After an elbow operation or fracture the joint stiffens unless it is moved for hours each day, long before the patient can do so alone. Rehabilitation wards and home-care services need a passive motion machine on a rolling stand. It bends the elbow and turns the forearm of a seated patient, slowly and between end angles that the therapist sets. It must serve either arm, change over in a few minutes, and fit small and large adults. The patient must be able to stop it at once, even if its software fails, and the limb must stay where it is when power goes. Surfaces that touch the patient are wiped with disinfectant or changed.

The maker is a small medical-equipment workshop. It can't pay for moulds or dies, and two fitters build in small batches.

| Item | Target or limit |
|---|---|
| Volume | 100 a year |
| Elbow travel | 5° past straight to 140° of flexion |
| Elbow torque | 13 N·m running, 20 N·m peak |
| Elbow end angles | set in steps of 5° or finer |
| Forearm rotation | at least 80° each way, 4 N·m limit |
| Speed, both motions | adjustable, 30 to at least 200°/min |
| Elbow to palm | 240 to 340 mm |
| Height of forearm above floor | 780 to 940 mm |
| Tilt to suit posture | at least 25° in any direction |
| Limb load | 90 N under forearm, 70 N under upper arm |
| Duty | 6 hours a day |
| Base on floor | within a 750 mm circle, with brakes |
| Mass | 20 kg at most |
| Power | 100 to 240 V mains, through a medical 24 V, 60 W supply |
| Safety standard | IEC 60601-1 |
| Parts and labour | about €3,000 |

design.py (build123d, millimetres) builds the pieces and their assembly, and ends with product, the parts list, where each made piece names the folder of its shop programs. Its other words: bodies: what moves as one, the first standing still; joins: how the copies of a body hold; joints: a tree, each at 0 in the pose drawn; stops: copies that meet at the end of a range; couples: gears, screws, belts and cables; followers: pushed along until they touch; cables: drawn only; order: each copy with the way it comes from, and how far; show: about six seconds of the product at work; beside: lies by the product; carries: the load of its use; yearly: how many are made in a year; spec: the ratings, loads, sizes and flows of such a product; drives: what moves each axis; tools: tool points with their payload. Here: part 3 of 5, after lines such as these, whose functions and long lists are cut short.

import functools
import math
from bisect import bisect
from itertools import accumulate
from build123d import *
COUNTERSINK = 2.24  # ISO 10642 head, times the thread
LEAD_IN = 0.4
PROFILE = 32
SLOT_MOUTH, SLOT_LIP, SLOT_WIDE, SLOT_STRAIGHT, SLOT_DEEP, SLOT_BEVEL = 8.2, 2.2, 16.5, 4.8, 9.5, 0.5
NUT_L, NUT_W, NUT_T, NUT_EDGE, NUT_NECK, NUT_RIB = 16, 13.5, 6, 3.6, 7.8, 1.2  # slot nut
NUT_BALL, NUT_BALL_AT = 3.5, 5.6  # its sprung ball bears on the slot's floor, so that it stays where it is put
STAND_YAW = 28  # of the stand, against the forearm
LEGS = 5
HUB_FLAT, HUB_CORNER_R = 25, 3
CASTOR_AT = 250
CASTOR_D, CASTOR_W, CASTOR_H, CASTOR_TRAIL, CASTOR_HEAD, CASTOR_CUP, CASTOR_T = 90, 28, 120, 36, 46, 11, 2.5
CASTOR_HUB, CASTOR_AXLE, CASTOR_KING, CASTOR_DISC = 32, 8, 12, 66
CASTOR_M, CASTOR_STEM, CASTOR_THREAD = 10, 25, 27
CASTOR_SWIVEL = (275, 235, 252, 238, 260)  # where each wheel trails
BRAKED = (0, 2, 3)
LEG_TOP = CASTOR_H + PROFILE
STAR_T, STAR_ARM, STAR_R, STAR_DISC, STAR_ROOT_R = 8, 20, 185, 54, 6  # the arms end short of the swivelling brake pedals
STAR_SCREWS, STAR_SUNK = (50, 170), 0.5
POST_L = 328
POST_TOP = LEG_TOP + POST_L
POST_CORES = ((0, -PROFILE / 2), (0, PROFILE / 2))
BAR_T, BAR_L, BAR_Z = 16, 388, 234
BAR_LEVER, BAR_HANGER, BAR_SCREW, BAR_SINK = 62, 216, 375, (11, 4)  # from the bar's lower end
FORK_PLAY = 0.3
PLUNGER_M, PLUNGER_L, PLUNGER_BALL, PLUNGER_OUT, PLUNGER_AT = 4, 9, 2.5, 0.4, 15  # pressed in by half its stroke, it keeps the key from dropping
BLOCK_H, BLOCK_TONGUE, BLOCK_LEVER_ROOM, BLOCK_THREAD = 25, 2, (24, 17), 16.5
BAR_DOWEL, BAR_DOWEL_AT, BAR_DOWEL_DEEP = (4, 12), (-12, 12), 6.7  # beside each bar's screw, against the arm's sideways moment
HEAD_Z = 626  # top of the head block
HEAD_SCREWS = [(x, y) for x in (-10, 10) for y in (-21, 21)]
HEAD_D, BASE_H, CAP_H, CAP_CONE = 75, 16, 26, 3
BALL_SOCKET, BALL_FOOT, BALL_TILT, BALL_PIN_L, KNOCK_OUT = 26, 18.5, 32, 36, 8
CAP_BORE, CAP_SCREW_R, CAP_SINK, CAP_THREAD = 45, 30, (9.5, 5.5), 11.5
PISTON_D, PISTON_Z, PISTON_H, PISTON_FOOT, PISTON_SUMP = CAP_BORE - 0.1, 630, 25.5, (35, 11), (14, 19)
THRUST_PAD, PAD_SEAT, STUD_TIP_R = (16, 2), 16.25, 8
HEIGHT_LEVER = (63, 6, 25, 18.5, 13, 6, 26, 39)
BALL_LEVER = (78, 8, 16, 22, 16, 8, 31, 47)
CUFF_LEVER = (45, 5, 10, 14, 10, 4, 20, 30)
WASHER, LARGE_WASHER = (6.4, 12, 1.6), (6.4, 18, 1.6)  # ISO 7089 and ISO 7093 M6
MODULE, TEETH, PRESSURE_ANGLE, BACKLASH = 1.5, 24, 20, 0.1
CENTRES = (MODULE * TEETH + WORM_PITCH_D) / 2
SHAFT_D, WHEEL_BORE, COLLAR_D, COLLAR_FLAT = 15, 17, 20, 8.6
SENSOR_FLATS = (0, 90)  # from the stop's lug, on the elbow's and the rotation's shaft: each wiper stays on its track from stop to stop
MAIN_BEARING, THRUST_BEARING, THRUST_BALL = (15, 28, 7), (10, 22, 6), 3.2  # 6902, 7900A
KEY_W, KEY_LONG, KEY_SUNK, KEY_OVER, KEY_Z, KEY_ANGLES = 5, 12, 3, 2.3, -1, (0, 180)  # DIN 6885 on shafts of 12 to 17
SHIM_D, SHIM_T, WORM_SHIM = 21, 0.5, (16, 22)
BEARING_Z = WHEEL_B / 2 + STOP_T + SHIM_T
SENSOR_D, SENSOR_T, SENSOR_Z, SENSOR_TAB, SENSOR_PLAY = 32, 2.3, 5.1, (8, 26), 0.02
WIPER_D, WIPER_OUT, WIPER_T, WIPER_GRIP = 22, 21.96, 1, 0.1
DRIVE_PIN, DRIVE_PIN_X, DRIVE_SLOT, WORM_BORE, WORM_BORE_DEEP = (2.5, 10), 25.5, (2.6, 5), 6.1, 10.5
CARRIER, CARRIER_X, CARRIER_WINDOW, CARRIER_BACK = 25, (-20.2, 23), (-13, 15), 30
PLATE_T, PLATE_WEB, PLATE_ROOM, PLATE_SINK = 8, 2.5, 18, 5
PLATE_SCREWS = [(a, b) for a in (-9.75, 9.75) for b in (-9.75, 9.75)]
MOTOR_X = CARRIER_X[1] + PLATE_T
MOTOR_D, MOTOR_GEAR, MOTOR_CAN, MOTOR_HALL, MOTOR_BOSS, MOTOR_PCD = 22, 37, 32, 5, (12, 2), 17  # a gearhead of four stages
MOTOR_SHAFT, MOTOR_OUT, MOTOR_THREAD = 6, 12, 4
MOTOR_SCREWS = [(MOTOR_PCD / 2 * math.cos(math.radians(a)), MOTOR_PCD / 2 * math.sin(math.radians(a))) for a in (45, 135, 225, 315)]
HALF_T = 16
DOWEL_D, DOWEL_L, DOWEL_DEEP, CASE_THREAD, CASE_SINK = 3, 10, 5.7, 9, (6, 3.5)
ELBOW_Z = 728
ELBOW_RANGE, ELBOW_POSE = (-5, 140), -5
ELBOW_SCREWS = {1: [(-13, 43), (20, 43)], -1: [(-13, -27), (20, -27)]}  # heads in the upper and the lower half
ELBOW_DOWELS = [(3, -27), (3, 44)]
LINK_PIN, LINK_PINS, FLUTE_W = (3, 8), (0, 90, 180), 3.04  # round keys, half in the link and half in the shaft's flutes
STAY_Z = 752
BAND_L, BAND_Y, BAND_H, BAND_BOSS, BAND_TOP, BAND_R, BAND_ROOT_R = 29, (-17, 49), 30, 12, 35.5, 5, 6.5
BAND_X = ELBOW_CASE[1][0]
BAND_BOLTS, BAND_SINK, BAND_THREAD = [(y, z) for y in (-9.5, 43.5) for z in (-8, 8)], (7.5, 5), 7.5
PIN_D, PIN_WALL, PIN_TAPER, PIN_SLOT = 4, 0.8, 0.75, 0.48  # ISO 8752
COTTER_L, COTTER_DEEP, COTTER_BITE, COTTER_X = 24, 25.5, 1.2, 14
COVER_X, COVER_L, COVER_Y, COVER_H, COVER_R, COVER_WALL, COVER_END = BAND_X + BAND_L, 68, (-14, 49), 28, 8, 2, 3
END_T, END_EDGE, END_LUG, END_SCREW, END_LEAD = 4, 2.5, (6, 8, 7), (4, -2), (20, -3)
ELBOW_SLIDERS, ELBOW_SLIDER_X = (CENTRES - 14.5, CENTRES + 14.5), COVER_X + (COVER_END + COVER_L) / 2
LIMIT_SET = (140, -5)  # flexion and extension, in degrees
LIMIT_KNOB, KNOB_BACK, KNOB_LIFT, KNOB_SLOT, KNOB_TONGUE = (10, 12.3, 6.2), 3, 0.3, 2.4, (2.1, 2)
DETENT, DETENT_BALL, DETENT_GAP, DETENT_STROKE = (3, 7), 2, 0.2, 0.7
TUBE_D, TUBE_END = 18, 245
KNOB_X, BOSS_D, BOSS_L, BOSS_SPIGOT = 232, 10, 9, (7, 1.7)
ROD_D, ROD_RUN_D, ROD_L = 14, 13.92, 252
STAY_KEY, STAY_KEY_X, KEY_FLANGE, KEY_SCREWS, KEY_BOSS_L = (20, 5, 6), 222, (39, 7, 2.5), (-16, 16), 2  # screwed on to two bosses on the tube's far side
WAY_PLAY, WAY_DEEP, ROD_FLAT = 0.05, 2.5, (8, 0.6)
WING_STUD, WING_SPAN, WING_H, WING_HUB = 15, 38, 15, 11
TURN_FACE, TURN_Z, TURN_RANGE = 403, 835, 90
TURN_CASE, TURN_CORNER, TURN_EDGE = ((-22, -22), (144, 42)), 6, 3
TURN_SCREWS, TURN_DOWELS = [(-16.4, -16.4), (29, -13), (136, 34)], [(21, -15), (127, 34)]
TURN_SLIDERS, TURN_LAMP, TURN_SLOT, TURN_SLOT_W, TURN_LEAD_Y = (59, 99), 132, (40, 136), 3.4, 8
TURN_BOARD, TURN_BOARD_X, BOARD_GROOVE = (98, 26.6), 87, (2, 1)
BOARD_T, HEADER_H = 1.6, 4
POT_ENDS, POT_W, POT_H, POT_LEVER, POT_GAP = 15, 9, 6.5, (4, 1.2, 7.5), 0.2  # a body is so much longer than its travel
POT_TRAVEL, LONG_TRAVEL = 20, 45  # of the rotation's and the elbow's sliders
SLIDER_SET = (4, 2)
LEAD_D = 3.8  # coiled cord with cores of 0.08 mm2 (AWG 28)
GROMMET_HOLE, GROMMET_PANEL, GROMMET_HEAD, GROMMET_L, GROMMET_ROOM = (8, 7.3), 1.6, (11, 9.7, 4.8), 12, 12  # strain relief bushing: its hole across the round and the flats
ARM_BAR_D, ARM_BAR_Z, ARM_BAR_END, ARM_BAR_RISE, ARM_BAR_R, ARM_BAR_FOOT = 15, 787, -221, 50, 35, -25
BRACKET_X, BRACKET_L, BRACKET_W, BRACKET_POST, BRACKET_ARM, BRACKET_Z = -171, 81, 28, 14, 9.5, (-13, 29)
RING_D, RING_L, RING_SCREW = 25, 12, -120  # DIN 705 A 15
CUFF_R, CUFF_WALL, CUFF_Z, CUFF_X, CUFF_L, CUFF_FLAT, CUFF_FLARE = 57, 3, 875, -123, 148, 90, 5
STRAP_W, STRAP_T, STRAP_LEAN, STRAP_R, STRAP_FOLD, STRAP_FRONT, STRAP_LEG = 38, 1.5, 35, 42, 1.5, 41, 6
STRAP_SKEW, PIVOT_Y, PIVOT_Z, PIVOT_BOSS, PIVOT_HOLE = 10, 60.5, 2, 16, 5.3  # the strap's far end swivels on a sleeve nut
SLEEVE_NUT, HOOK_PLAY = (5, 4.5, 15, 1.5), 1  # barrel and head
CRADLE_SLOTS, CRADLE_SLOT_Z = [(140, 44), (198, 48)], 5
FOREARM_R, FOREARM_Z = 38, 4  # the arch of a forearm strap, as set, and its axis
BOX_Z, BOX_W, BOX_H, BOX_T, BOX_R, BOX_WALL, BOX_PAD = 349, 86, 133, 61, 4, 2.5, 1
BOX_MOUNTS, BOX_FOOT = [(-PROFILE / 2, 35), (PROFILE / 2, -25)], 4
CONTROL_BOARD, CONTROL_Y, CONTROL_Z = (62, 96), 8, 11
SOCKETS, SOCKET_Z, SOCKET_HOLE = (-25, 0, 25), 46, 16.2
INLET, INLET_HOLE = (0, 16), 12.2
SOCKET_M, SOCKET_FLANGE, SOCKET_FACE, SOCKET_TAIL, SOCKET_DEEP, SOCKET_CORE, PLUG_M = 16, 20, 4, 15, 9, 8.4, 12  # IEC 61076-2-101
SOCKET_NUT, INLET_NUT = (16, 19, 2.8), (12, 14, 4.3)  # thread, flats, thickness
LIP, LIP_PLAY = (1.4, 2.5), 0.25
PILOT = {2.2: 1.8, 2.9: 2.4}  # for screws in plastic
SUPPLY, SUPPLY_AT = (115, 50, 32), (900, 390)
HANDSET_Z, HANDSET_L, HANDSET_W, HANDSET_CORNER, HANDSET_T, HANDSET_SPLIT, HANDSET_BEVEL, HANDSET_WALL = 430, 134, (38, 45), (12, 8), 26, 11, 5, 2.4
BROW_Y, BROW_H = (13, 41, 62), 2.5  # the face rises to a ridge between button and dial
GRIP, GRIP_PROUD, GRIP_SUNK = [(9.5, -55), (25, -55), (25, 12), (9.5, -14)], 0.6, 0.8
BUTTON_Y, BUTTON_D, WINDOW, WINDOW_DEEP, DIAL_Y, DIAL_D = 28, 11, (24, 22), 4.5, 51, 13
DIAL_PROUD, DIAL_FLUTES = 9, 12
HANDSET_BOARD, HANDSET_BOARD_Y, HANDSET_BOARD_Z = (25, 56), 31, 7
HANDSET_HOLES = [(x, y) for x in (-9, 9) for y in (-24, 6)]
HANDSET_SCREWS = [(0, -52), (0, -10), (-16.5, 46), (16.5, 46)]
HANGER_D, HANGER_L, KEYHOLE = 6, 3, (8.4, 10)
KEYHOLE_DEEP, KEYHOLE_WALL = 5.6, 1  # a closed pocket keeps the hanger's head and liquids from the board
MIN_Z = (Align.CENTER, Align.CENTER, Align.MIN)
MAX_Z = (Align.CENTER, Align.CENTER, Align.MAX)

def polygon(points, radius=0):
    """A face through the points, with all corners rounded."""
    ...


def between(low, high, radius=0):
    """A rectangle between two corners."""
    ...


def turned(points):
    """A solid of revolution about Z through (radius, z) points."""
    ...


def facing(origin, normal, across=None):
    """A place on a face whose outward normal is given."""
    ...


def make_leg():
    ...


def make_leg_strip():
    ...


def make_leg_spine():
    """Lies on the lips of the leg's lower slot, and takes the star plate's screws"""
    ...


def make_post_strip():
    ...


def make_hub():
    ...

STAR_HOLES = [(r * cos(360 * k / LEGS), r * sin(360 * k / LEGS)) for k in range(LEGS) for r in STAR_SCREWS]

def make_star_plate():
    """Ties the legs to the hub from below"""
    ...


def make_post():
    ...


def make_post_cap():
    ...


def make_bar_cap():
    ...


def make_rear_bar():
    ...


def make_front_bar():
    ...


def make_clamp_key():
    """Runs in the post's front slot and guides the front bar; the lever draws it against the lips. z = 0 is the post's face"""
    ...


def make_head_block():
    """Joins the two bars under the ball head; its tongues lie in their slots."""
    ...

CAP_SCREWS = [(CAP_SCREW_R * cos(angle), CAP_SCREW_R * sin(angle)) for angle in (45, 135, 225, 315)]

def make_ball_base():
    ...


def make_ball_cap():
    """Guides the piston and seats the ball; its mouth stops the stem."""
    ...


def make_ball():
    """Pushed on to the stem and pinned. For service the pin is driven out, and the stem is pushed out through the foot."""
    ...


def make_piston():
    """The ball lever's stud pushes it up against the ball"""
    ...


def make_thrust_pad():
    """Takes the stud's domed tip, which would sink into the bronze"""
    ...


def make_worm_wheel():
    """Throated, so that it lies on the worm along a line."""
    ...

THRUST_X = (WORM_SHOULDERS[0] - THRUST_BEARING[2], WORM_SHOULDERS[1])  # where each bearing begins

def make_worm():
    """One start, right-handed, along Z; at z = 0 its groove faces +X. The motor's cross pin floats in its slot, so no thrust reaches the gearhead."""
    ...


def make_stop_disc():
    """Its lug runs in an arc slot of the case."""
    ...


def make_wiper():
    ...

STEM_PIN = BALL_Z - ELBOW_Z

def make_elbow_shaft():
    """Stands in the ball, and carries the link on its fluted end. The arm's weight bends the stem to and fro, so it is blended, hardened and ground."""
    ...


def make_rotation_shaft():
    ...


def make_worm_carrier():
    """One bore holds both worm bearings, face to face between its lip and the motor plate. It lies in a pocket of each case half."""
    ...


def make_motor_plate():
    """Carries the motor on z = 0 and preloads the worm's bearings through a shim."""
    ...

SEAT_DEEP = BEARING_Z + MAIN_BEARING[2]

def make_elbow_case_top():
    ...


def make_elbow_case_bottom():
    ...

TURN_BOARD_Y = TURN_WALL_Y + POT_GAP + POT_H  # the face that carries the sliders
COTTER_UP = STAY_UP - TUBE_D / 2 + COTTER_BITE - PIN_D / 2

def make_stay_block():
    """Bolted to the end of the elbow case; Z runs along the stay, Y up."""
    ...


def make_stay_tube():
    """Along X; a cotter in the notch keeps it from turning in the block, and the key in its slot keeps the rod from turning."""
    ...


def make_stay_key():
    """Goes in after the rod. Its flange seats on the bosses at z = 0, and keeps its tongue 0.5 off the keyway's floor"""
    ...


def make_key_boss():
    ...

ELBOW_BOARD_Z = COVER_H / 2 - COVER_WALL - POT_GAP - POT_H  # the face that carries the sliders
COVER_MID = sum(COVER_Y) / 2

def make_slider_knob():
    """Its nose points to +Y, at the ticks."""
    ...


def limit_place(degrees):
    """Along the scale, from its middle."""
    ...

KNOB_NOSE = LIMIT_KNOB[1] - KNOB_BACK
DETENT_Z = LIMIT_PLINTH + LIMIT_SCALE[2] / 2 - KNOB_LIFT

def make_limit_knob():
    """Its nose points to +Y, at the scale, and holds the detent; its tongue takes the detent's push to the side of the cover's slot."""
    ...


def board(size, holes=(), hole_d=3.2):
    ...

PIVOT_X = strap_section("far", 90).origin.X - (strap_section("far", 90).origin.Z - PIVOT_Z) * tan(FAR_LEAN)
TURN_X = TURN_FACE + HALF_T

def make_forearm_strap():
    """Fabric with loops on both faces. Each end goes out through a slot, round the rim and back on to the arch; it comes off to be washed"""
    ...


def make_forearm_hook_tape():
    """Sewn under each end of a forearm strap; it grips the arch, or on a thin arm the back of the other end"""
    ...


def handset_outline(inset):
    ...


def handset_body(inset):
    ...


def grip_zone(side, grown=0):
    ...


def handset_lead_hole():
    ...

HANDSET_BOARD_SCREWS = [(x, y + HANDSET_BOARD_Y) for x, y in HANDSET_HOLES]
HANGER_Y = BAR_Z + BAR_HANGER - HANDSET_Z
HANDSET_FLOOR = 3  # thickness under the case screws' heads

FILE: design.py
def make_handset_back():
    with BuildPart() as lip:
        extrude(Plane.XY.offset(HANDSET_SPLIT - 2) * handset_outline(HANDSET_WALL - 0.5), 2)
        extrude(Plane.XY.offset(HANDSET_SPLIT) * handset_outline(HANDSET_WALL + LIP_PLAY), LIP[1])
        extrude(handset_outline(HANDSET_WALL + LIP_PLAY + LIP[0]), HANDSET_T, mode=Mode.SUBTRACT)
        with Locations(*HANDSET_SCREWS):
            Cylinder(3.3, HANDSET_T, align=MIN_Z, mode=Mode.SUBTRACT)
    with BuildPart() as back:
        add(handset_body(0))
        add(handset_body(HANDSET_WALL), mode=Mode.SUBTRACT)
        split(bisect_by=Plane.XY.offset(HANDSET_SPLIT), keep=Keep.BOTTOM)
        add(lip.part)
        with Locations(*[(x, y, HANDSET_SPLIT) for x, y in HANDSET_SCREWS]):
            Cylinder(3.8, HANDSET_SPLIT - 2, align=MAX_Z)
        with Locations(*[facing((x, y, 0), (0, 0, -1)) for x, y in HANDSET_SCREWS]):
            CounterBoreHole(1.3, 2.4, HANDSET_SPLIT - HANDSET_FLOOR, HANDSET_SPLIT)
        with Locations(*[(x, y, HANDSET_BOARD_Z) for x, y in HANDSET_BOARD_SCREWS]):
            Cylinder(2.6, HANDSET_BOARD_Z - 1, align=MAX_Z)
            Hole(PILOT[2.2] / 2, 5.5)
        for grown, mode in ((KEYHOLE_WALL, Mode.ADD), (0, Mode.SUBTRACT)):  # the keyhole's pocket
            with BuildSketch(Plane.XY.offset(HANDSET_WALL)):
                with Locations((0, HANGER_Y - KEYHOLE[1] / 2)):
                    SlotCenterToCenter(KEYHOLE[1], KEYHOLE[0] + 2 * grown, rotation=90)
            extrude(amount=KEYHOLE_DEEP + grown - HANDSET_WALL, mode=mode)
        with BuildSketch():  # keyhole
            with Locations((0, HANGER_Y - KEYHOLE[1] / 2 - 0.15)):
                SlotCenterToCenter(KEYHOLE[1], HANGER_D + 0.3, rotation=90)
            with Locations((0, HANGER_Y - KEYHOLE[1])):
                Circle(KEYHOLE[0] / 2)
        extrude(amount=HANDSET_WALL, mode=Mode.SUBTRACT)
        add(handset_lead_hole(), mode=Mode.SUBTRACT)
    return back.part


def handset_brow():
    """Two facets on the head's face; the bevel runs on up their sides."""
    with BuildPart() as brow:
        extrude(Plane.XY.offset(HANDSET_T) * handset_outline(HANDSET_BEVEL), BROW_H, taper=45)
        extrude(Plane.YZ * polygon([(BROW_Y[0], HANDSET_T), (BROW_Y[2], HANDSET_T), (BROW_Y[1], HANDSET_T + BROW_H)]), HANDSET_L, both=True, mode=Mode.INTERSECT)
    return brow.part


def make_handset_front():
    with BuildPart() as recesses:
        for side in (-1, 1):
            add(grip_zone(side, 0.15))
        add(handset_body(GRIP_SUNK), mode=Mode.SUBTRACT)
    with BuildPart() as front:
        add(handset_body(0))
        add(handset_body(HANDSET_WALL), mode=Mode.SUBTRACT)
        split(bisect_by=Plane.XY.offset(HANDSET_SPLIT))
        with Locations(*[facing((x, y, HANDSET_SPLIT), (0, 0, -1)) for x, y in HANDSET_SCREWS]):
            Cylinder(2.8, HANDSET_T - HANDSET_SPLIT - HANDSET_WALL + 0.3, align=MAX_Z)
            Hole(PILOT[2.2] / 2, 8)
        add(handset_body(0), mode=Mode.INTERSECT)
        add(handset_brow())
        add(recesses.part, mode=Mode.SUBTRACT)
        with Locations((0, BUTTON_Y, HANDSET_T - 1)):
            Box(WINDOW[0] - 2.6, WINDOW[1] - 2.6, WINDOW_DEEP - 1, align=MAX_Z, mode=Mode.SUBTRACT)
            Box(WINDOW[0] + 0.4, WINDOW[1] + 0.4, WINDOW_DEEP, align=MIN_Z, mode=Mode.SUBTRACT)
        with Locations((0, DIAL_Y, HANDSET_T + BROW_H)):
            Hole(DIAL_D / 2 + 0.4, WINDOW_DEEP + BROW_H)
        add(handset_lead_hole(), mode=Mode.SUBTRACT)
    return front.part


def grip(side):
    with BuildPart() as pad:
        add(handset_body(-GRIP_PROUD))
        add(handset_body(GRIP_SUNK), mode=Mode.SUBTRACT)
        add(grip_zone(side), mode=Mode.INTERSECT)
    return pad.part


def make_right_grip():
    return grip(1)


def make_left_grip():
    with BuildPart() as pad:
        add(mirror(grip(1), Plane.YZ, mode=Mode.PRIVATE))
    return pad.part


def make_button_guard():
    """Sinks the start and stop button below the handset's face, on z = 0."""
    with BuildPart() as guard:
        Box(*WINDOW, 1.6, align=MIN_Z)
        Box(WINDOW[0] - 3, WINDOW[1] - 3, WINDOW_DEEP, align=MAX_Z)
        with BuildSketch(Plane.XY.offset(1.6)):
            Rectangle(WINDOW[0] - 4.5, WINDOW[1] - 4.5)
        with BuildSketch(Plane.XY.offset(1.4 - WINDOW_DEEP)):
            Rectangle(WINDOW[0] - 8, WINDOW[1] - 8)
        loft(mode=Mode.SUBTRACT)
        Hole(BUTTON_D / 2 + 0.4)
    return guard.part


def make_handset_board():
    return board(HANDSET_BOARD, HANDSET_HOLES, 2.4)


# ---------------------------------------------------------------- bought parts

def screw(d, length, head, key, socket):
    """A shank down from z = 0 under a head of (radius, z) points, with a hexagon socket."""
    tip, top = min(0.12 * d, 0.6), max(z for _, z in head)
    with BuildPart() as part:
        add(turned([(0, -length), (d / 2 - tip, -length), (d / 2, tip - length), *head, (0, top)]))
        with BuildSketch(Plane.XY.offset(top)):
            RegularPolygon(key / 2, 6, major_radius=False)
        extrude(amount=-socket, mode=Mode.SUBTRACT)
    return part.part


def make_cap_screw(d, length):
    head, key = {2.5: (4.5, 2), 3: (5.5, 2.5), 4: (7, 3), 5: (8.5, 4)}[d]
    return screw(d, length, [(d / 2, 0), (head / 2, 0), (head / 2, 0.9 * d), (head * 0.45, d)], key, 0.55 * d)


def make_button_screw(d, length):
    head, high, key = {3: (5.7, 1.65, 2), 4: (7.6, 2.2, 2.5), 6: (10.5, 3.3, 4)}[d]
    return screw(d, length, [(d / 2, 0), (head / 2, 0), (head / 2, 0.15 * high), (head * 0.45, 0.4 * high), (head * 0.35, 0.75 * high), (key * 0.62, high)], key, 0.6 * high)


def make_flat_screw(d, length):
    head = COUNTERSINK * d
    return screw(d, length, [(d / 2, (d - head) / 2), (head / 2, 0)], {4: 2.5, 5: 3, 6: 4, 8: 5}[d], 0.44 * d)


def make_set_screw(d, length):
    return screw(d, length, [(d / 2, 0)], d / 2, 0.4 * length)


def make_tapping_screw(d, length):
    head, high = 1.9 * d, 0.83 * d
    with BuildPart() as part:
        add(turned([(0, -length), (0.1 * d, -length), (d / 2, 0.8 * d - length), (d / 2, 0), (head / 2, 0), (head / 2, 0.58 * high), (head / 3, high), (0, high)]))
        with Locations((0, 0, high)):
            for angle in (0, 90):
                Box(0.55 * head, 0.12 * head, 0.5 * high, rotation=(0, 0, angle), align=MAX_Z, mode=Mode.SUBTRACT)
    return part.part


def make_ring(bore, outside, thickness):
    with BuildPart() as ring:
        Cylinder(outside / 2, thickness, align=MIN_Z)
        Hole(bore / 2)
    return ring.part


def make_nut(d, flats, thickness):
    with BuildPart() as nut:
        with BuildSketch():
            RegularPolygon(flats / 2, 6, major_radius=False)
            Circle(d / 2, mode=Mode.SUBTRACT)
        extrude(amount=thickness)
    return nut.part


def make_lock_nut():
    with BuildPart() as nut:
        add(make_nut(5, 8, 4.7))
        add(make_ring(5, 7.5, 6.2))
    return nut.part


def make_dowel(d, length):
    with BuildPart() as pin:
        Cylinder(d / 2, length, align=MIN_Z)
        chamfer(pin.edges().filter_by(GeomType.CIRCLE), d / 10)
    return pin.part


def make_spring_pin(length, d=PIN_D):
    """Drawn as driven in, down from z = 0; its slot faces -Y."""
    wall, taper, gap = (size * d / PIN_D for size in (PIN_WALL, PIN_TAPER, PIN_SLOT))
    with BuildPart() as pin:
        with Locations((0, 0, -length / 2)):
            Cylinder(d / 2, length)
            chamfer(pin.edges().filter_by(GeomType.CIRCLE), taper, wall / 2)
            Cylinder(d / 2 - wall, length, mode=Mode.SUBTRACT)
        with Locations((0, -d / 2, -length / 2)):
            Box(gap, d, length, mode=Mode.SUBTRACT)
    return pin.part


def make_inner_ring(bore, outside, width):
    return make_ring(bore, bore + 0.32 * (outside - bore), width)


def make_outer_ring(bore, outside, width):
    """With the balls and both seals."""
    inside, seal = (bore + 0.32 * (outside - bore)) / 2 + 0.2, (bore + 0.7 * (outside - bore)) / 2
    return turned([(inside, 0.2), (seal, 0.2), (seal, 0), (outside / 2 - 0.3, 0), (outside / 2, 0.3), (outside / 2, width - 0.3), (outside / 2 - 0.3, width), (seal, width), (seal, width - 0.2), (inside, width - 0.2)])


def ball_track(play=0):
    bore, outside, width = THRUST_BEARING
    with BuildPart() as track, Locations((0, 0, width / 2)):
        Torus((bore + outside) / 4, THRUST_BALL / 2 + play)
    return track.part


def make_thrust_inner_ring():
    with BuildPart() as ring:
        add(make_inner_ring(*THRUST_BEARING))
        add(ball_track(0.01), mode=Mode.SUBTRACT)
    return ring.part


def make_thrust_outer_ring():
    """With the row of balls, which bears on the inner ring's raceway."""
    with BuildPart() as ring:
        add(make_outer_ring(*THRUST_BEARING))
        add(ball_track())
    return ring.part


def make_sleeve_nut():
    barrel, long, head, high = SLEEVE_NUT
    with BuildPart() as nut:
        add(turned([(4 / 2, -long), (barrel / 2, -long), (barrel / 2, 0), (head / 2, 0), (head / 2, high / 3), (head / 3, high), (0, high), (0, high / 3), (4 / 2, high / 3)]))
        with Locations((0, 0, high)):
            Box(head, 1, high / 2, align=MAX_Z, mode=Mode.SUBTRACT)
    return nut.part

def make_plunger():
    """Its ball stands out down from z = 0, drawn as pressed in."""
    with BuildPart() as plunger:
        Cylinder(PLUNGER_M / 2, PLUNGER_L, align=MIN_Z)
        chamfer(plunger.edges().filter_by(GeomType.CIRCLE), 0.3)
        with Locations((0, 0, PLUNGER_BALL / 2 - PLUNGER_OUT)):
            Sphere(PLUNGER_BALL / 2)
        with Locations((0, 0, PLUNGER_L)):
            Box(PLUNGER_M, 0.6, 0.7, align=MAX_Z, mode=Mode.SUBTRACT)
    return plunger.part


def make_detent():
    """The plunger's sleeve, down from its mouth on z = 0; its spring lies behind the ball."""
    with BuildPart() as sleeve:
        Cylinder(DETENT[0] / 2, DETENT[1], align=MAX_Z)
        Hole(DETENT_BALL / 2 + 0.02, DETENT_BALL)
    return sleeve.part


def make_detent_ball():
    with BuildPart() as ball:
        Sphere(DETENT_BALL / 2)
    return ball.part


def make_parallel_key(length):
    with BuildPart() as key:
        Box(length, KEY_W, KEY_W, align=MIN_Z)
        chamfer(key.edges(), 0.3)
    return key.part


def make_slot_nut():
    """Its shoulders bear under the lips on z = 0; the slot runs along X."""
    half = [(NUT_NECK / 2, NUT_RIB), (NUT_NECK / 2, 0), (NUT_W / 2, 0), (NUT_W / 2, -NUT_EDGE), (NUT_W / 2 - NUT_T + NUT_EDGE, -NUT_T)]
    with BuildPart() as nut:
        extrude(Plane.YZ * polygon(half + [(-x, y) for x, y in reversed(half)]), NUT_L / 2, both=True)
        with Locations((0, 0, -NUT_T)):
            Cylinder(6 / 2, NUT_T + NUT_RIB, align=MIN_Z, mode=Mode.SUBTRACT)
        with Locations((NUT_BALL_AT, 0, SLOT_LIP - SLOT_DEEP)):
            Sphere(NUT_BALL / 2, align=MIN_Z)
    return nut.part


def make_lever_insert(size):
    _, d, stud, hub, collar, seat_h, hub_h, _ = size
    with BuildPart() as insert:
        add(turned([(0, -stud), (0.4 * d, -stud), (d / 2, 0.1 * d - stud), (d / 2, 0), (collar / 2 - 0.5, 0), (collar / 2, 0.5), (collar / 2, seat_h), (0.31 * hub, seat_h), (0.31 * hub, seat_h + 0.3 * hub_h),
                    (0.12 * hub, seat_h + 0.3 * hub_h), (0.12 * hub, 0.88 * hub_h), (0.23 * hub, 0.88 * hub_h), (0.23 * hub, 0.98 * hub_h), (0, 0.98 * hub_h)]))
        with Locations((0, 0, 0.98 * hub_h)):
            Box(0.5 * hub, 0.07 * hub, 0.1 * hub_h, mode=Mode.SUBTRACT)
    return insert.part


def make_ball_lever_stud():
    """Its domed tip turns on the thrust pad without rubbing"""
    with BuildPart() as dome, Locations((0, 0, STUD_TIP_R - BALL_LEVER[2])):
        Sphere(STUD_TIP_R)
        Cylinder(BALL_LEVER[3], BALL_LEVER[0], align=MIN_Z)
    with BuildPart() as stud:
        add(make_lever_insert(BALL_LEVER))
        add(dome.part, mode=Mode.INTERSECT)
    return stud.part


def make_lever_handle(size):
    long, _, _, hub, _, seat_h, hub_h, tip = size
    with BuildPart() as lever:
        for x, z, wide, high in [(0, 0.7 * hub_h, 0.62, 0.5), (0.3 * long, 0.86 * hub_h, 0.54, 0.42), (0.65 * long, tip - 0.42 * hub, 0.64, 0.44), (long, tip - 0.2 * hub, 0.68, 0.4)]:
            with BuildSketch(Plane((x, 0, z), x_dir=(0, 1, 0), z_dir=(1, 0, 0))):
                Ellipse(wide * hub / 2, high * hub / 2)
        loft()
        fillet(lever.edges().group_by(Axis.X)[-1], 0.1 * hub)
        with Locations((0, 0, seat_h)):
            Cone(hub / 2, 0.44 * hub, hub_h - seat_h, align=MIN_Z)
        fillet(lever.edges().filter_by(GeomType.CIRCLE).group_by(Axis.Z)[-1], 0.08 * hub)
        with Locations((0, 0, seat_h)):
            Cylinder(0.31 * hub + 0.1, 0.3 * hub_h + 0.3, align=MIN_Z, mode=Mode.SUBTRACT)
        Cylinder(0.12 * hub + 0.1, hub_h, align=MIN_Z, mode=Mode.SUBTRACT)
        with Locations((0, 0, 0.88 * hub_h - 1)):
            Cylinder(0.23 * hub + 0.15, hub_h, align=MIN_Z, mode=Mode.SUBTRACT)
    return lever.part


def make_wing_stud():
    return turned([(0, -WING_STUD), (2.2, -WING_STUD), (2.5, 0.3 - WING_STUD), (2.5, 0), (4, 0), (4, 4), (2.5, 4), (2.5, 7), (3.5, 7), (3.5, 11), (0, 11)])


def make_wing_grip():
    with BuildPart() as wing:
        with BuildSketch(Plane.XY.offset(WING_H - 9)):
            Ellipse(WING_SPAN / 2, 4.5)
        extrude(amount=10)
        fillet(wing.edges().filter_by(GeomType.ELLIPSE), 0.9)
        with Locations((0, 0, 4)):
            Cylinder(WING_HUB / 2, WING_H - 3.5, align=MIN_Z)
        add(make_wing_stud(), mode=Mode.SUBTRACT)
    return wing.part


def make_set_collar():
    with BuildPart() as collar:
        Cylinder(RING_D / 2, RING_L, align=MIN_Z)
        chamfer(collar.edges().filter_by(GeomType.CIRCLE), 0.6)
        Hole(ARM_BAR_D / 2 + 0.02)
        with Locations(facing((RING_D / 2, 0, RING_L / 2), (1, 0, 0))):
            Hole(6 / 2, RING_D / 2)
    return collar.part


AXLE_Z = CASTOR_D / 2 - CASTOR_H
FORK_TOP = -CASTOR_CUP - 0.2


def make_castor_head():
    with BuildPart() as head:
        Cylinder(CASTOR_HEAD / 2 - 1, CASTOR_CUP, align=MAX_Z)
        fillet(head.edges().sort_by(Axis.Z)[-1], CASTOR_CUP - 1.5)
        Cylinder(CASTOR_KING / 2, CASTOR_CUP + CASTOR_T + 2.4, align=MAX_Z)
        with Locations((0, 0, FORK_TOP - CASTOR_T - 0.2)):
            Cylinder(CASTOR_KING / 2 + 2.5, 2, align=MAX_Z)
        Cylinder(CASTOR_M / 2, CASTOR_STEM, align=MIN_Z)
        chamfer(head.edges().sort_by(Axis.Z)[-1], 0.6)
    return head.part


def make_castor_fork():
    r, side = CASTOR_HEAD / 2, CASTOR_HUB / 2 + CASTOR_T
    with BuildPart() as fork:
        with BuildSketch(Plane.XY.offset(FORK_TOP)):
            Circle(r)
            Rectangle(CASTOR_TRAIL + 14, 2 * side, align=(Align.MIN, Align.CENTER))
        extrude(amount=AXLE_Z - FORK_TOP - 12)
        with BuildSketch(Plane.XY.offset(FORK_TOP - CASTOR_T)):
            Circle(r - CASTOR_T)
            Rectangle(CASTOR_D, CASTOR_HUB, align=(Align.MIN, Align.CENTER))
        extrude(amount=-CASTOR_H, mode=Mode.SUBTRACT)
        with BuildSketch(Plane.XZ):  # the legs trail back to the axle
            add(polygon([(-r, FORK_TOP), (-r, FORK_TOP - 13), (CASTOR_TRAIL - 12, AXLE_Z - 4), (CASTOR_TRAIL + 11, AXLE_Z + 2), (CASTOR_TRAIL - 2, FORK_TOP - 14), (CASTOR_TRAIL - 12, FORK_TOP)]))
            with Locations((CASTOR_TRAIL, AXLE_Z)):
                Circle(11.5)
        extrude(amount=CASTOR_HEAD, both=True, mode=Mode.INTERSECT)
        with Locations(facing((CASTOR_TRAIL, 0, AXLE_Z), (0, 1, 0))):
            Cylinder(CASTOR_AXLE * 0.75, 2 * side + 7)
            Cylinder(CASTOR_AXLE, CASTOR_HUB, mode=Mode.SUBTRACT)
            Cylinder(CASTOR_AXLE / 2, CASTOR_HUB)
        Cylinder(CASTOR_KING / 2 + 0.1, 2 * (CASTOR_CUP + CASTOR_T + 1), mode=Mode.SUBTRACT)
    return fork.part


@functools.cache
def make_castor_pedal():
    """The brake, drawn released."""
    side = CASTOR_HUB / 2 + CASTOR_T
    with BuildPart() as pedal:
        extrude(Plane.XZ * polygon([(20, FORK_TOP + 1), (46, FORK_TOP - 1), (50, FORK_TOP - 13), (40, FORK_TOP - 16), (20, FORK_TOP - 16)], 2), side + 2, both=True)
        extrude(Plane.XZ * polygon([(38, FORK_TOP + 2), (52, FORK_TOP), (80, FORK_TOP - 17), (78, FORK_TOP - 21), (46, FORK_TOP - 10), (38, FORK_TOP - 10)], 1.2), side - 2, both=True)
        with Locations(facing((42, 0, FORK_TOP - 8), (0, 1, 0))):
            Cylinder(3.5, 2 * side + 8)
        with Locations((60, 0, FORK_TOP - 10)):
            Box(16, 12, 30, mode=Mode.SUBTRACT)
        extrude(Plane.XZ * polygon([(46, FORK_TOP), (50, FORK_TOP + 3), (60, FORK_TOP - 1), (59, FORK_TOP - 8), (46, FORK_TOP - 6)], 1), 5, both=True)  # release tab in the pedal's window
        with Locations(facing((26, 0, FORK_TOP - 11), (0, 1, 0))):  # rivet
            Cylinder(2, 2 * side + 6)
        Cylinder(CASTOR_HEAD / 2, 2 * CASTOR_H, mode=Mode.SUBTRACT)
        add(make_castor_fork(), mode=Mode.SUBTRACT)
    return pedal.part


def make_castor_tyre():
    with BuildPart() as tyre:
        with Locations(facing((CASTOR_TRAIL, 0, AXLE_Z), (0, 1, 0))):
            Cylinder(CASTOR_D / 2, CASTOR_W)
            fillet(tyre.edges().filter_by(GeomType.CIRCLE), 8)
            Hole(CASTOR_DISC / 2)
    return tyre.part


def make_castor_wheel():
    half = [(CASTOR_AXLE / 2 + 0.1, CASTOR_HUB / 2 - 0.2), (10, CASTOR_HUB / 2 - 0.2), (13, CASTOR_W / 2 - 2), (CASTOR_DISC / 2 - 6, CASTOR_W / 2 - 2), (CASTOR_DISC / 2 - 3, CASTOR_W / 2 + 0.4), (CASTOR_DISC / 2, CASTOR_W / 2 - 1)]
    with BuildPart() as wheel:
        with Locations(facing((CASTOR_TRAIL, 0, AXLE_Z), (0, 1, 0))):
            add(turned(half + [(r, -z) for r, z in reversed(half)]))
    return wheel.part


def make_gearhead():
    with BuildPart() as head:
        Cylinder(MOTOR_D / 2, MOTOR_GEAR, align=MAX_Z)
        chamfer(head.edges().filter_by(GeomType.CIRCLE), 0.4)
        Cylinder(MOTOR_BOSS[0] / 2, MOTOR_BOSS[1], align=MIN_Z)
        with Locations(*MOTOR_SCREWS):
            Hole(2.5 / 2, MOTOR_THREAD)
        Cylinder(MOTOR_SHAFT / 2 + 0.1, 2 * MOTOR_THREAD, mode=Mode.SUBTRACT)
    return head.part


MOTOR_END = -MOTOR_GEAR - MOTOR_CAN - MOTOR_HALL


def make_motor():
    with BuildPart() as motor:
        with Locations((0, 0, -MOTOR_GEAR)):
            Cylinder(MOTOR_D / 2 - 0.05, MOTOR_CAN, align=MAX_Z)
            fillet(motor.edges().group_by(Axis.Z)[0], 0.6)
            Cylinder(MOTOR_D / 2 - 1, MOTOR_CAN + MOTOR_HALL, align=MAX_Z)  # Hall sensor under its cap
        with Locations((0, 0, MOTOR_END)):
            Box(9, 4, 3, align=MIN_Z, mode=Mode.SUBTRACT)  # five-way socket
    return motor.part


def make_motor_shaft():
    with BuildPart() as shaft:
        with Locations((0, 0, -MOTOR_THREAD)):
            Cylinder(MOTOR_SHAFT / 2 - 0.005, MOTOR_OUT + MOTOR_THREAD, align=MIN_Z)
        chamfer(shaft.edges().group_by(Axis.Z)[-1], 0.4)
        with Locations(facing((0, 0, MOTOR_X - DRIVE_PIN_X), (1, 0, 0))):
            Hole(DRIVE_PIN[0] / 2)
    return shaft.part


def make_sensor_case():
    """Its tab lies in the wire way and carries the three leads."""
    with BuildPart() as case:
        with BuildSketch():
            Circle(SENSOR_D / 2)
            Rectangle(SENSOR_TAB[1], SENSOR_TAB[0], align=(Align.MIN, Align.CENTER))
            Circle(COLLAR_D / 2 + 1.3, mode=Mode.SUBTRACT)
        extrude(amount=SENSOR_T)
        with Locations((0, 0, SENSOR_T / 2)):
            Cylinder(SENSOR_D / 2 - 2.9, SENSOR_T / 2 + 0.1, mode=Mode.SUBTRACT)
    return case.part


def make_sensor_rotor():
    """With the flat of its bore toward the tab, it stands in the middle of its track."""
    with BuildPart() as rotor:
        Cylinder(COLLAR_D / 2 + 1.2, SENSOR_T, align=MIN_Z)
        with Locations((0, 0, SENSOR_T / 2)):
            Cylinder(SENSOR_D / 2 - 3, SENSOR_T / 2)
        with BuildSketch():
            Circle(COLLAR_D / 2 + SENSOR_PLAY)
            add(between((COLLAR_FLAT + SENSOR_PLAY, -COLLAR_D), (COLLAR_D, COLLAR_D)), mode=Mode.SUBTRACT)
        extrude(amount=SENSOR_T, mode=Mode.SUBTRACT)
    return rotor.part


def make_slide_pot(travel):
    """Stands on its board at z = 0."""
    with BuildPart() as pot:
        Box(travel + POT_ENDS, POT_W, POT_H, align=MIN_Z)
        with Locations((0, 0, 2)):
            Box(travel + 8, 5.1, 3.6, align=MIN_Z, mode=Mode.SUBTRACT)
            Box(travel + POT_LEVER[0] + 1, POT_LEVER[1] + 0.4, POT_H, align=MIN_Z, mode=Mode.SUBTRACT)
    return pot.part


def make_pot_wiper():
    with BuildPart() as wiper:
        with Locations((0, 0, 2.02)):
            Box(8, 5, 3.55, align=MIN_Z)
            Box(*POT_LEVER[:2], POT_H + POT_LEVER[2] - 2.02, align=MIN_Z)
    return wiper.part


def make_lamp():
    with BuildPart() as lamp:
        Cylinder(1.5, 5.16, align=MIN_Z)
        fillet(lamp.edges().group_by(Axis.Z)[-1], 1.4)
        Cylinder(1.9, 1, align=MIN_Z)
        with Locations((-1.27, 0), (1.27, 0)):
            Box(0.5, 0.5, 4, align=MAX_Z)
    return lamp.part


def make_grommet():
    """Its hole presses its two halves shut on the lead, which their ridges kink; its barb snaps behind the wall, which lies from z = 0 down."""
    (head, flats, high), r, neck = GROMMET_HEAD, GROMMET_HOLE[0] / 2, GROMMET_PANEL + 0.1
    with BuildPart() as grommet:
        add(turned([(0, high - GROMMET_L), (r - 0.9, high - GROMMET_L), (r + 0.5, -neck), (r - 0.1, -neck), (r - 0.1, 0), (0, 0)]))
        Box(head, GROMMET_HOLE[1] - 0.2, 2 * GROMMET_L, mode=Mode.INTERSECT)
        with BuildSketch():
            Circle(head / 2)
            Rectangle(head, flats, mode=Mode.INTERSECT)
        extrude(amount=high)
        fillet(grommet.edges().group_by(Axis.Z)[-1], 0.8)
        Hole(LEAD_D / 2)
        with Locations((0, 0.5, high)):  # the lead's way between the ridges
            Hole(LEAD_D / 2, high / 2)
        with Locations((0, -0.5, 0)):
            Cylinder(LEAD_D / 2, high, mode=Mode.SUBTRACT)
        Box(head, 0.3, GROMMET_L, align=MAX_Z, mode=Mode.SUBTRACT)
    return grommet.part


SOCKET_FLOOR, PLUG_TOP = SOCKET_FACE - SOCKET_DEEP, 43


def make_socket():
    """M12, A-coded, IEC 61076-2-101; the panel's face is z = 0."""
    core, bore, tail, flange = SOCKET_CORE / 2, PLUG_M / 2, SOCKET_M / 2, SOCKET_FLANGE / 2
    with BuildPart() as socket:
        add(turned([(0, -SOCKET_TAIL), (tail, -SOCKET_TAIL), (tail, 0), (flange, 0), (flange, SOCKET_FACE - LEAD_IN), (flange - LEAD_IN, SOCKET_FACE), (bore, SOCKET_FACE), (bore, SOCKET_FLOOR),
                    (core, SOCKET_FLOOR), (core, SOCKET_FACE - 0.5), (0, SOCKET_FACE - 0.5)]))
        with Locations((0, core, SOCKET_FLOOR)):  # keyway
            Box(0.9, 0.7, SOCKET_DEEP, align=MIN_Z, mode=Mode.SUBTRACT)
    return socket.part


def make_plug_ring():
    return turned([(5.2, SOCKET_FLOOR + 1.5), (PLUG_M / 2, SOCKET_FLOOR + 1.5), (PLUG_M / 2, SOCKET_FACE + 1), (7.2, SOCKET_FACE + 1), (7.2, 12), (4.2, 12), (4.2, 8), (5.2, 8)])


def make_plug():
    bore = SOCKET_CORE / 2 + 0.05
    with BuildPart() as plug:
        add(turned([(0, SOCKET_FACE), (bore, SOCKET_FACE), (bore, SOCKET_FLOOR), (5.1, SOCKET_FLOOR), (5.1, 8), (4.1, 8), (4.1, 12.2), (5.8, 12.2), (5.8, 33), (4, 36), (3.2, PLUG_TOP), (0, PLUG_TOP)]))
        with Locations((0, bore, SOCKET_FLOOR)):  # key
            Box(0.8, 0.7, SOCKET_DEEP, align=MIN_Z)
    return plug.part


def make_inlet():
    """5.5 x 2.5 barrel socket; the panel's face is z = 0."""
    with BuildPart() as inlet:
        add(turned([(0, -14), (6, -14), (6, 0), (6.9, 0), (6.9, 1.5), (6.4, 2), (2.75, 2), (2.75, -8), (1.2, -8), (1.2, 1), (0, 1)]))
        with Locations((0, 0, -14), (0, -4, -14), (0, 4, -14)):
            Box(2.2, 0.4, 4.5, align=MAX_Z)
    return inlet.part


DC_PLUG_TOP = 32


def make_dc_plug():
    return turned([(1.25, -7.5), (2.75, -7.5), (2.75, 2), (5, 2), (5, 20), (3, DC_PLUG_TOP), (0, DC_PLUG_TOP), (0, 1.5), (1.25, 1.5)])


def make_supply():
    with BuildPart() as supply:
        Box(*SUPPLY, align=MIN_Z)
        fillet(supply.edges(), 5)
        with BuildSketch(Plane.YZ.offset(SUPPLY[0] / 2)):  # IEC 60320 C8 inlet
            with Locations((0, SUPPLY[2] / 2)):
                SlotOverall(20, 10)
        extrude(amount=-14, mode=Mode.SUBTRACT)
    return supply.part


BUTTON_TRAVEL, BUTTON_TOP, DIAL_TOP = 2, HANDSET_T - HANDSET_BOARD_Z - BOARD_T - 0.5, HANDSET_T - HANDSET_BOARD_Z - BOARD_T + DIAL_PROUD


def make_switch():
    with BuildPart() as switch:
        Box(8.5, 8.5, 8.5, align=MIN_Z)
        with Locations((0, 0, 5.5 - BUTTON_TRAVEL)):
            Box(5.1, 5.1, 2 + BUTTON_TRAVEL, align=MIN_Z, mode=Mode.SUBTRACT)
            Box(3.1, 3.1, 8.5, align=MIN_Z, mode=Mode.SUBTRACT)
    return switch.part


def make_switch_button():
    with BuildPart() as button:
        with Locations((0, 0, BUTTON_TOP)):
            Cylinder(BUTTON_D / 2, 5.5, align=MAX_Z)
        fillet(button.edges().group_by(Axis.Z)[-1], 1.5)
        with Locations((0, 0, 5.5)):
            Box(5, 5, 2, align=MIN_Z)
            Box(3, 3, BUTTON_TOP - 7, align=MIN_Z)
    return button.part


def make_speed_pot():
    with BuildPart() as pot:
        Box(10, 10, 5, align=MIN_Z)
        add(turned([(0, 1), (3.55, 1), (3.55, 3.05), (2.05, 3.05), (2.05, 5), (0, 5)]), mode=Mode.SUBTRACT)
    return pot.part


def make_speed_dial():
    skirt = DIAL_TOP - DIAL_PROUD - 3.4
    with BuildPart() as dial:
        add(turned([(0, 1.02), (3.5, 1.02), (3.5, 3), (2, 3), (2, skirt), (DIAL_D / 2, skirt), (DIAL_D / 2, DIAL_TOP - 0.5), (DIAL_D / 2 - 0.5, DIAL_TOP), (0, DIAL_TOP)]))
        with Locations((0, 0, DIAL_TOP)):
            for angle in (0, 90):
                Box(DIAL_D - 4, 1.4, 1.2, rotation=(0, 0, angle), align=MAX_Z, mode=Mode.SUBTRACT)
            with PolarLocations(DIAL_D / 2 + 0.5, DIAL_FLUTES, 180 / DIAL_FLUTES):
                Cylinder(1.2, DIAL_PROUD - 1, align=MAX_Z, mode=Mode.SUBTRACT)
    return dial.part


# ---------------------------------------------------------------- places

X, Y, Z = Vector(1, 0, 0), Vector(0, 1, 0), Vector(0, 0, 1)
OVER = Rot(180, 0, 0)

STAND = Rot(0, 0, STAND_YAW)
SPOKES = [STAND * Rot(0, 0, 360 * k / LEGS) for k in range(LEGS)]
LEG_PLACES = [spoke * facing((HUB_FLAT, 0, CASTOR_H + PROFILE / 2), X, Y) for spoke in SPOKES]
STRIP_PLACES = [leg * Rot(0, 0, angle) * Pos(0, PROFILE / 2) for leg in LEG_PLACES for angle in (-90, 0, 90)]
CASTORS = [Location((spoke * Pos(CASTOR_AT, 0, CASTOR_H)).position, (0, 0, swivel)) for spoke, swivel in zip(SPOKES, CASTOR_SWIVEL)]
STAR = STAND * Pos(0, 0, CASTOR_H - STAR_T)
POST = STAND * Pos(0, 0, LEG_TOP)
STOP_NUT = STAND * facing((0, -PROFILE, POST_TOP - NUT_L / 2), -Y, Z)
BARS = [STAND * Pos(0, -PROFILE, BAR_Z), STAND * Pos(0, PROFILE + FORK_PLAY, BAR_Z) * Rot(0, 0, 180)]
HEIGHT_CLAMP = BARS[0] * facing((0, -BAR_T, BAR_LEVER), -Y, Z)
HANGER = BARS[0] * facing((0, -BAR_T, BAR_HANGER), -Y)
HEAD = STAND * Pos(0, 0, HEAD_Z)
BOX = STAND * facing((PROFILE / 2, 0, BOX_Z), X, Y)
SOCKET_PLACES = [BOX * facing((x, BOX_H / 2, SOCKET_Z), Y, X) for x in SOCKETS]
INLET_PLACE = BOX * facing((INLET[0], -BOX_H / 2, INLET[1]), -Y, Z)
SUPPLY_PLACE = Pos(*SUPPLY_AT)
HANDSET = STAND * facing((0, -PROFILE - BAR_T, HANDSET_Z), -Y, X)
CONTROL_CARD, HANDSET_CARD = BOX * Pos(0, CONTROL_Y, CONTROL_Z), HANDSET * Pos(0, HANDSET_BOARD_Y, HANDSET_BOARD_Z)
BUTTON, DIAL = (HANDSET * Pos(0, y, HANDSET_BOARD_Z + BOARD_T) for y in (BUTTON_Y, DIAL_Y))

ARM = Rot(0, 0, -ELBOW_POSE)
BRACKET = ARM * Pos(BRACKET_X, 0, ARM_BAR_Z)
CUFF = ARM * Pos(CUFF_X, 0, CUFF_Z)
BAR_TIP = ARM * facing((ARM_BAR_END, 0, ARM_BAR_Z), -X)
COLLAR = BRACKET * facing((BRACKET_POST, 0, 0), X, Y) * Rot(0, 0, RING_SCREW)
PIVOT = CUFF * facing((PIVOT_X, PIVOT_Y + STRAP_T, PIVOT_Z), Y)
CUFF_CLAMP = BRACKET * facing((BRACKET_POST / 2, -ARM_BAR_D / 2 - CUFF_LEVER[2], 0), -Y, -X)
LEVER_TURNS = {"height": -25, "ball": 35, "cuff": -16}

ELBOW = Pos(0, 0, ELBOW_Z)
TURN = facing((TURN_X, 0, TURN_Z), X, -Z)
DRIVES, SHAFT_ANGLES = (ELBOW, TURN), (-ELBOW_POSE, -90)
SHAFTS = [drive * Rot(0, 0, angle) for drive, angle in zip(DRIVES, SHAFT_ANGLES)]
WORMS = [drive * facing((0, CENTRES, 0), X, -Y) * Rot(0, 0, TEETH * angle % 360) for drive, angle in zip(DRIVES, SHAFT_ANGLES)]
KEYS = [shaft * Rot(0, 0, angle) for shaft in SHAFTS for angle in KEY_ANGLES]
THRUST_BEARINGS = [worm * Pos(0, 0, x) for worm in WORMS for x in THRUST_X]
MOTORS = [drive * facing((MOTOR_X, CENTRES, 0), -X, Y) for drive in DRIVES]
MAIN_BEARINGS = [drive * Pos(0, 0, z) for drive in DRIVES for z in (-SEAT_DEEP, BEARING_Z)]
WIPER_Z = HALF_T - WIPER_T - 0.2
BAND, COVER = (ELBOW * facing((x, 0, 0), X, Y) for x in (BAND_X, COVER_X))
MOUNT = TURN * Pos(0, 0, -HALF_T)
WING = facing((KNOB_X, 0, STAY_Z - ROD_RUN_D / 2 + ROD_FLAT[1] - WING_STUD), -Z, X)
KEY_PLACE = facing((STAY_KEY_X, TUBE_D / 2 + KEY_BOSS_L, STAY_Z), Y, X)
CRADLE = Pos(0, 0, TURN_Z)
FOREARM_STRAPS = [CRADLE * Pos(x, 0, FOREARM_Z) for x, _ in CRADLE_SLOTS]
ELBOW_CARD = ELBOW * Pos(ELBOW_SLIDER_X, COVER_MID, ELBOW_BOARD_Z - BOARD_T)
TURN_CARD = TURN * facing((TURN_BOARD_X, TURN_BOARD_Y + BOARD_T, 0), -Y, X)
ELBOW_POTS = [(0, y - COVER_MID) for y in ELBOW_SLIDERS]
TURN_POTS, LAMP_AT = [(x - TURN_BOARD_X, 0) for x in TURN_SLIDERS], (TURN_LAMP - TURN_BOARD_X, 0)
POTS = [card * Pos(*at, BOARD_T) for card, places in ((ELBOW_CARD, ELBOW_POTS), (TURN_CARD, TURN_POTS)) for at in places]
POT_SETTINGS, POT_TRAVELS = [*map(limit_place, LIMIT_SET), *SLIDER_SET], [LONG_TRAVEL, LONG_TRAVEL, POT_TRAVEL, POT_TRAVEL]
POT_LEVERS = [place * Pos(at, 0) for place, at in zip(POTS, POT_SETTINGS)]
LIMIT_KNOBS = [place * Pos(0, 0, POT_H + POT_GAP + COVER_WALL + KNOB_LIFT) * Rot(0, 0, angle) for place, angle in zip(POT_LEVERS, (0, 180))]
DETENTS = [knob * facing((0, KNOB_NOSE, DETENT_Z), Y, X) for knob in LIMIT_KNOBS]
GROMMETS = [COVER * Pos(*END_LEAD, COVER_L + END_T), TURN * facing((TURN_CASE[1][0], TURN_LEAD_Y, 0), X, Y), HANDSET * facing((0, HANDSET_L / 2, HANDSET_SPLIT), Y, X)]
CASE_SEAT = HALF_T - CASE_SINK[1]

if __name__ == "__main__":
    leg, leg_strip, post_strip, bar_cap = make_leg(), make_leg_strip(), make_post_strip(), make_bar_cap()
    spine, slot_nut, star_screw, post_screw = make_leg_spine(), make_slot_nut(), make_flat_screw(6, 16), make_flat_screw(8, 60)
    castor_head, castor_fork, castor_wheel, castor_tyre = make_castor_head(), make_castor_fork(), make_castor_wheel(), make_castor_tyre()
    bar_screw, head_screw, box_screw, short_flat_screw = make_button_screw(6, 25), make_cap_screw(5, 35), make_button_screw(6, 14), make_flat_screw(5, 12)
    wheel, worm, carrier, motor_plate, stop_disc, wiper = make_worm_wheel(), make_worm(), make_worm_carrier(), make_motor_plate(), make_stop_disc(), make_wiper()
    main_inner, main_outer = make_inner_ring(*MAIN_BEARING), make_outer_ring(*MAIN_BEARING)
    thrust_inner, thrust_outer = make_thrust_inner_ring(), make_thrust_outer_ring()
    gearhead, motor, motor_shaft, sensor_case, sensor_rotor = make_gearhead(), make_motor(), make_motor_shaft(), make_sensor_case(), make_sensor_rotor()
    key, shim, worm_shim = make_parallel_key(KEY_LONG), make_ring(SHAFT_D + 0.05, SHIM_D, SHIM_T), make_ring(WORM_SHIM[0], WORM_SHIM[1] - 0.05, SHIM_T)
    dowel, bar_dowel, link_pin = (make_dowel(*size) for size in ((DOWEL_D, DOWEL_L), BAR_DOWEL, LINK_PIN))
    drive_pin = make_spring_pin(DRIVE_PIN[1], DRIVE_PIN[0])
    motor_screw, plate_screw, case_screw = make_cap_screw(2.5, 6), make_cap_screw(2.5, 12), make_cap_screw(3, 20)
    band_bolt, cover_screw, mount_screw = make_cap_screw(4, 30), make_cap_screw(3, 10), make_cap_screw(4, 10)
    cuff_screw, cradle_screw, lock_nut, long_set_screw = make_flat_screw(5, 20), make_flat_screw(5, 25), make_lock_nut(), make_set_screw(6, 8)
    forearm_strap, forearm_hook_tape = make_forearm_strap(), make_forearm_hook_tape()
    slide_pot, pot_wiper, slider_knob, grommet = make_slide_pot(POT_TRAVEL), make_pot_wiper(), make_slider_knob(), make_grommet()
    long_pot, long_wiper, limit_knob, detent, detent_ball = make_slide_pot(LONG_TRAVEL), make_pot_wiper(), make_limit_knob(), make_detent(), make_detent_ball()
    cap_screw, key_screw, key_boss = make_cap_screw(5, 20), make_button_screw(3, 6), make_key_boss()
    socket, socket_nut, plug, plug_ring = make_socket(), make_nut(*SOCKET_NUT), make_plug(), make_plug_ring()
    small_screw, handset_screw, box_tapping_screw = (make_tapping_screw(*size) for size in ((2.2, 6.5), (2.2, 9.5), (2.9, 9.5)))
    box_washer = make_ring(*LARGE_WASHER)
    slot_nuts = [*(BOX * Pos(*at) * Rot(0, 0, 90) for at in BOX_MOUNTS), STOP_NUT]
    height_lever = HEIGHT_CLAMP * Pos(0, 0, WASHER[2]) * Rot(0, 0, LEVER_TURNS["height"])
    ball_lever = STAND * Pos(0, 0, PISTON_Z - BALL_LEVER[2]) * OVER * Rot(0, 0, LEVER_TURNS["ball"])
    cuff_lever = CUFF_CLAMP * Rot(0, 0, LEVER_TURNS["cuff"])
    case_screws = [*(ELBOW * facing((x, y, s * CASE_SEAT), s * Z) for s in (1, -1) for x, y in ELBOW_SCREWS[s]), *(TURN * Pos(x, y, CASE_SEAT) for x, y in TURN_SCREWS)]
    dowels = [drive * Pos(x, y, -DOWEL_L / 2) for drive, places in zip(DRIVES, (ELBOW_DOWELS, TURN_DOWELS)) for x, y in places]

    assembly = Compound(children=[
        STAND * Pos(0, 0, CASTOR_H) * make_hub(),  # Hub-1
        STAR * make_star_plate(),  # Star plate-1
        *[place * leg for place in LEG_PLACES],  # Leg
        *[place * leg_strip for place in STRIP_PLACES],  # Leg strip
        *[place * Pos(0, SLOT_LIP - PROFILE / 2) * spine for place in LEG_PLACES],  # Leg spine
        *[place * Pos(0, 0, -SLOT_LIP) * slot_nut for place in slot_nuts],  # Slot nut
        *[STAR * Pos(x, y, STAR_SUNK) * OVER * star_screw for x, y in STAR_HOLES],  # Star screw
        *[place * castor_head for place in CASTORS],  # Castor head
        *[place * castor_fork for place in CASTORS],  # Castor fork
        *[CASTORS[k] * make_castor_pedal() for k in BRAKED],  # Castor pedal
        *[place * castor_wheel for place in CASTORS],  # Castor wheel
        *[place * castor_tyre for place in CASTORS],  # Castor tyre
        POST * make_post(),  # Post-1
        *[STAR * Pos(x, y) * OVER * post_screw for x, y in POST_CORES],  # Post screw
        *[POST * Pos(-PROFILE / 2, y) * Rot(0, 0, 90) * post_strip for _, y in POST_CORES],  # Post strip
        STOP_NUT * Pos(0, 0, 8 - SLOT_DEEP) * long_set_screw,  # Stop screw-1
        POST * Pos(0, 0, POST_L) * make_post_cap(),  # Post cap-1

        BARS[0] * make_front_bar(),  # Front bar-1
        BARS[1] * make_rear_bar(),  # Rear bar-1
        *[bar * Pos(0, 0, BAR_L) * bar_cap for bar in BARS],  # Bar cap
        *[bar * facing((0, BAR_SINK[1] - BAR_T, BAR_SCREW), -Y) * bar_screw for bar in BARS],  # Bar screw
        *[bar * facing((x, -BAR_DOWEL[1] / 2, BAR_SCREW), Y) * bar_dowel for bar in BARS for x in BAR_DOWEL_AT],  # Bar dowel
        HEIGHT_CLAMP * Pos(0, 0, -BAR_T) * make_clamp_key(),  # Clamp key-1
        HEIGHT_CLAMP * Pos(PLUNGER_AT, 0, PLUNGER_OUT - SLOT_DEEP - BAR_T) * make_plunger(),  # Key plunger-1
        HEIGHT_CLAMP * make_ring(*WASHER),  # Lever washer-1
        height_lever * make_lever_insert(HEIGHT_LEVER),  # Height lever stud-1
        height_lever * make_lever_handle(HEIGHT_LEVER),  # Height lever-1
        HEAD * make_head_block(),  # Head block-1
        HEAD * make_ball_base(),  # Ball base-1
        HEAD * Pos(0, 0, BASE_H) * make_ball_cap(),  # Ball cap-1
        *[HEAD * Pos(x, y, CAP_SINK[1]) * OVER * cap_screw for x, y in CAP_SCREWS],  # Cap screw
        *[HEAD * Pos(x, y, -BLOCK_H) * OVER * head_screw for x, y in HEAD_SCREWS],  # Head screw
        Pos(0, 0, PISTON_Z) * make_piston(),  # Piston-1
        Pos(0, 0, PISTON_Z) * make_thrust_pad(),  # Thrust pad-1
        ball_lever * make_ball_lever_stud(),  # Ball lever stud-1
        ball_lever * make_lever_handle(BALL_LEVER),  # Ball lever-1
        SHAFTS[0] * Pos(0, 0, STEM_PIN) * make_ball(),  # Ball-1
        SHAFTS[0] * facing((0, BALL_PIN_L / 2, STEM_PIN), Y, X) * make_spring_pin(BALL_PIN_L),  # Ball pin-1

        SHAFTS[0] * make_elbow_shaft(),  # Elbow shaft-1
        SHAFTS[1] * make_rotation_shaft(),  # Rotation shaft-1
        *[shaft * wheel for shaft in SHAFTS],  # Worm wheel
        *[place * facing((WHEEL_BORE / 2 - KEY_SUNK, 0, KEY_Z), X, Z) * key for place in KEYS],  # Key
        *[shaft * Pos(0, 0, SHIM_T - BEARING_Z) * stop_disc for shaft in SHAFTS],  # Stop disc
        *[shaft * Pos(0, 0, -BEARING_Z) * shim for shaft in SHAFTS],  # Shim
        *[place * main_inner for place in MAIN_BEARINGS],  # Main bearing inner ring
        *[place * main_outer for place in MAIN_BEARINGS],  # Main bearing outer ring
        *[drive * Pos(0, 0, SENSOR_Z) * sensor_case for drive in DRIVES],  # Angle sensor case
        *[shaft * Pos(0, 0, SENSOR_Z) * Rot(0, 0, flat) * sensor_rotor for shaft, flat in zip(SHAFTS, SENSOR_FLATS)],  # Angle sensor rotor
        *[drive * carrier for drive in DRIVES],  # Worm carrier
        *[place * worm for place in WORMS],  # Worm
        *[place * thrust_inner for place in THRUST_BEARINGS],  # Thrust bearing inner ring
        *[place * thrust_outer for place in THRUST_BEARINGS],  # Thrust bearing outer ring
        *[place * Pos(0, 0, CARRIER_X[1] - SHIM_T) * worm_shim for place in WORMS],  # Worm shim
        *[place * facing((DRIVE_PIN[1] / 2, 0, DRIVE_PIN_X), X, Y) * drive_pin for place in WORMS],  # Drive pin
        *[place * motor_plate for place in MOTORS],  # Motor plate
        *[place * gearhead for place in MOTORS],  # Gearhead
        *[place * motor for place in MOTORS],  # Motor
        *[place * facing((0, 0, MOTOR_X), -Z, X) * motor_shaft for place in WORMS],  # Motor shaft
        *[place * Pos(x, y, PLATE_WEB) * motor_screw for place in MOTORS for x, y in MOTOR_SCREWS],  # Motor screw
        *[place * Pos(x, y) * OVER * plate_screw for place in MOTORS for x, y in PLATE_SCREWS],  # Plate screw
        *[drive * facing((0, 0, s * WIPER_Z), s * Z) * wiper for drive, s in ((ELBOW, -1), (ELBOW, 1), (TURN, -1))],  # Wiper
        *[place * dowel for place in dowels],  # Dowel
        *[place * case_screw for place in case_screws],  # Case screw

        ELBOW * make_elbow_case_bottom(),  # Elbow case bottom-1
        ELBOW * make_elbow_case_top(),  # Elbow case top-1
        BAND * make_stay_block(),  # Stay block-1
        *[BAND * Pos(x, y, BAND_L - BAND_SINK[1]) * band_bolt for x, y in BAND_BOLTS],  # Block bolt
        BAND * facing((BAND_Y[0], COTTER_UP, COTTER_X), -X, Z) * make_spring_pin(COTTER_L),  # Cotter-1
        Pos(BAND_X, 0, STAY_Z) * make_stay_tube(),  # Stay tube-1
        *[KEY_PLACE * Pos(x, 0, -KEY_BOSS_L) * OVER * key_boss for x in KEY_SCREWS],  # Key boss
        KEY_PLACE * make_stay_key(),  # Stay key-1
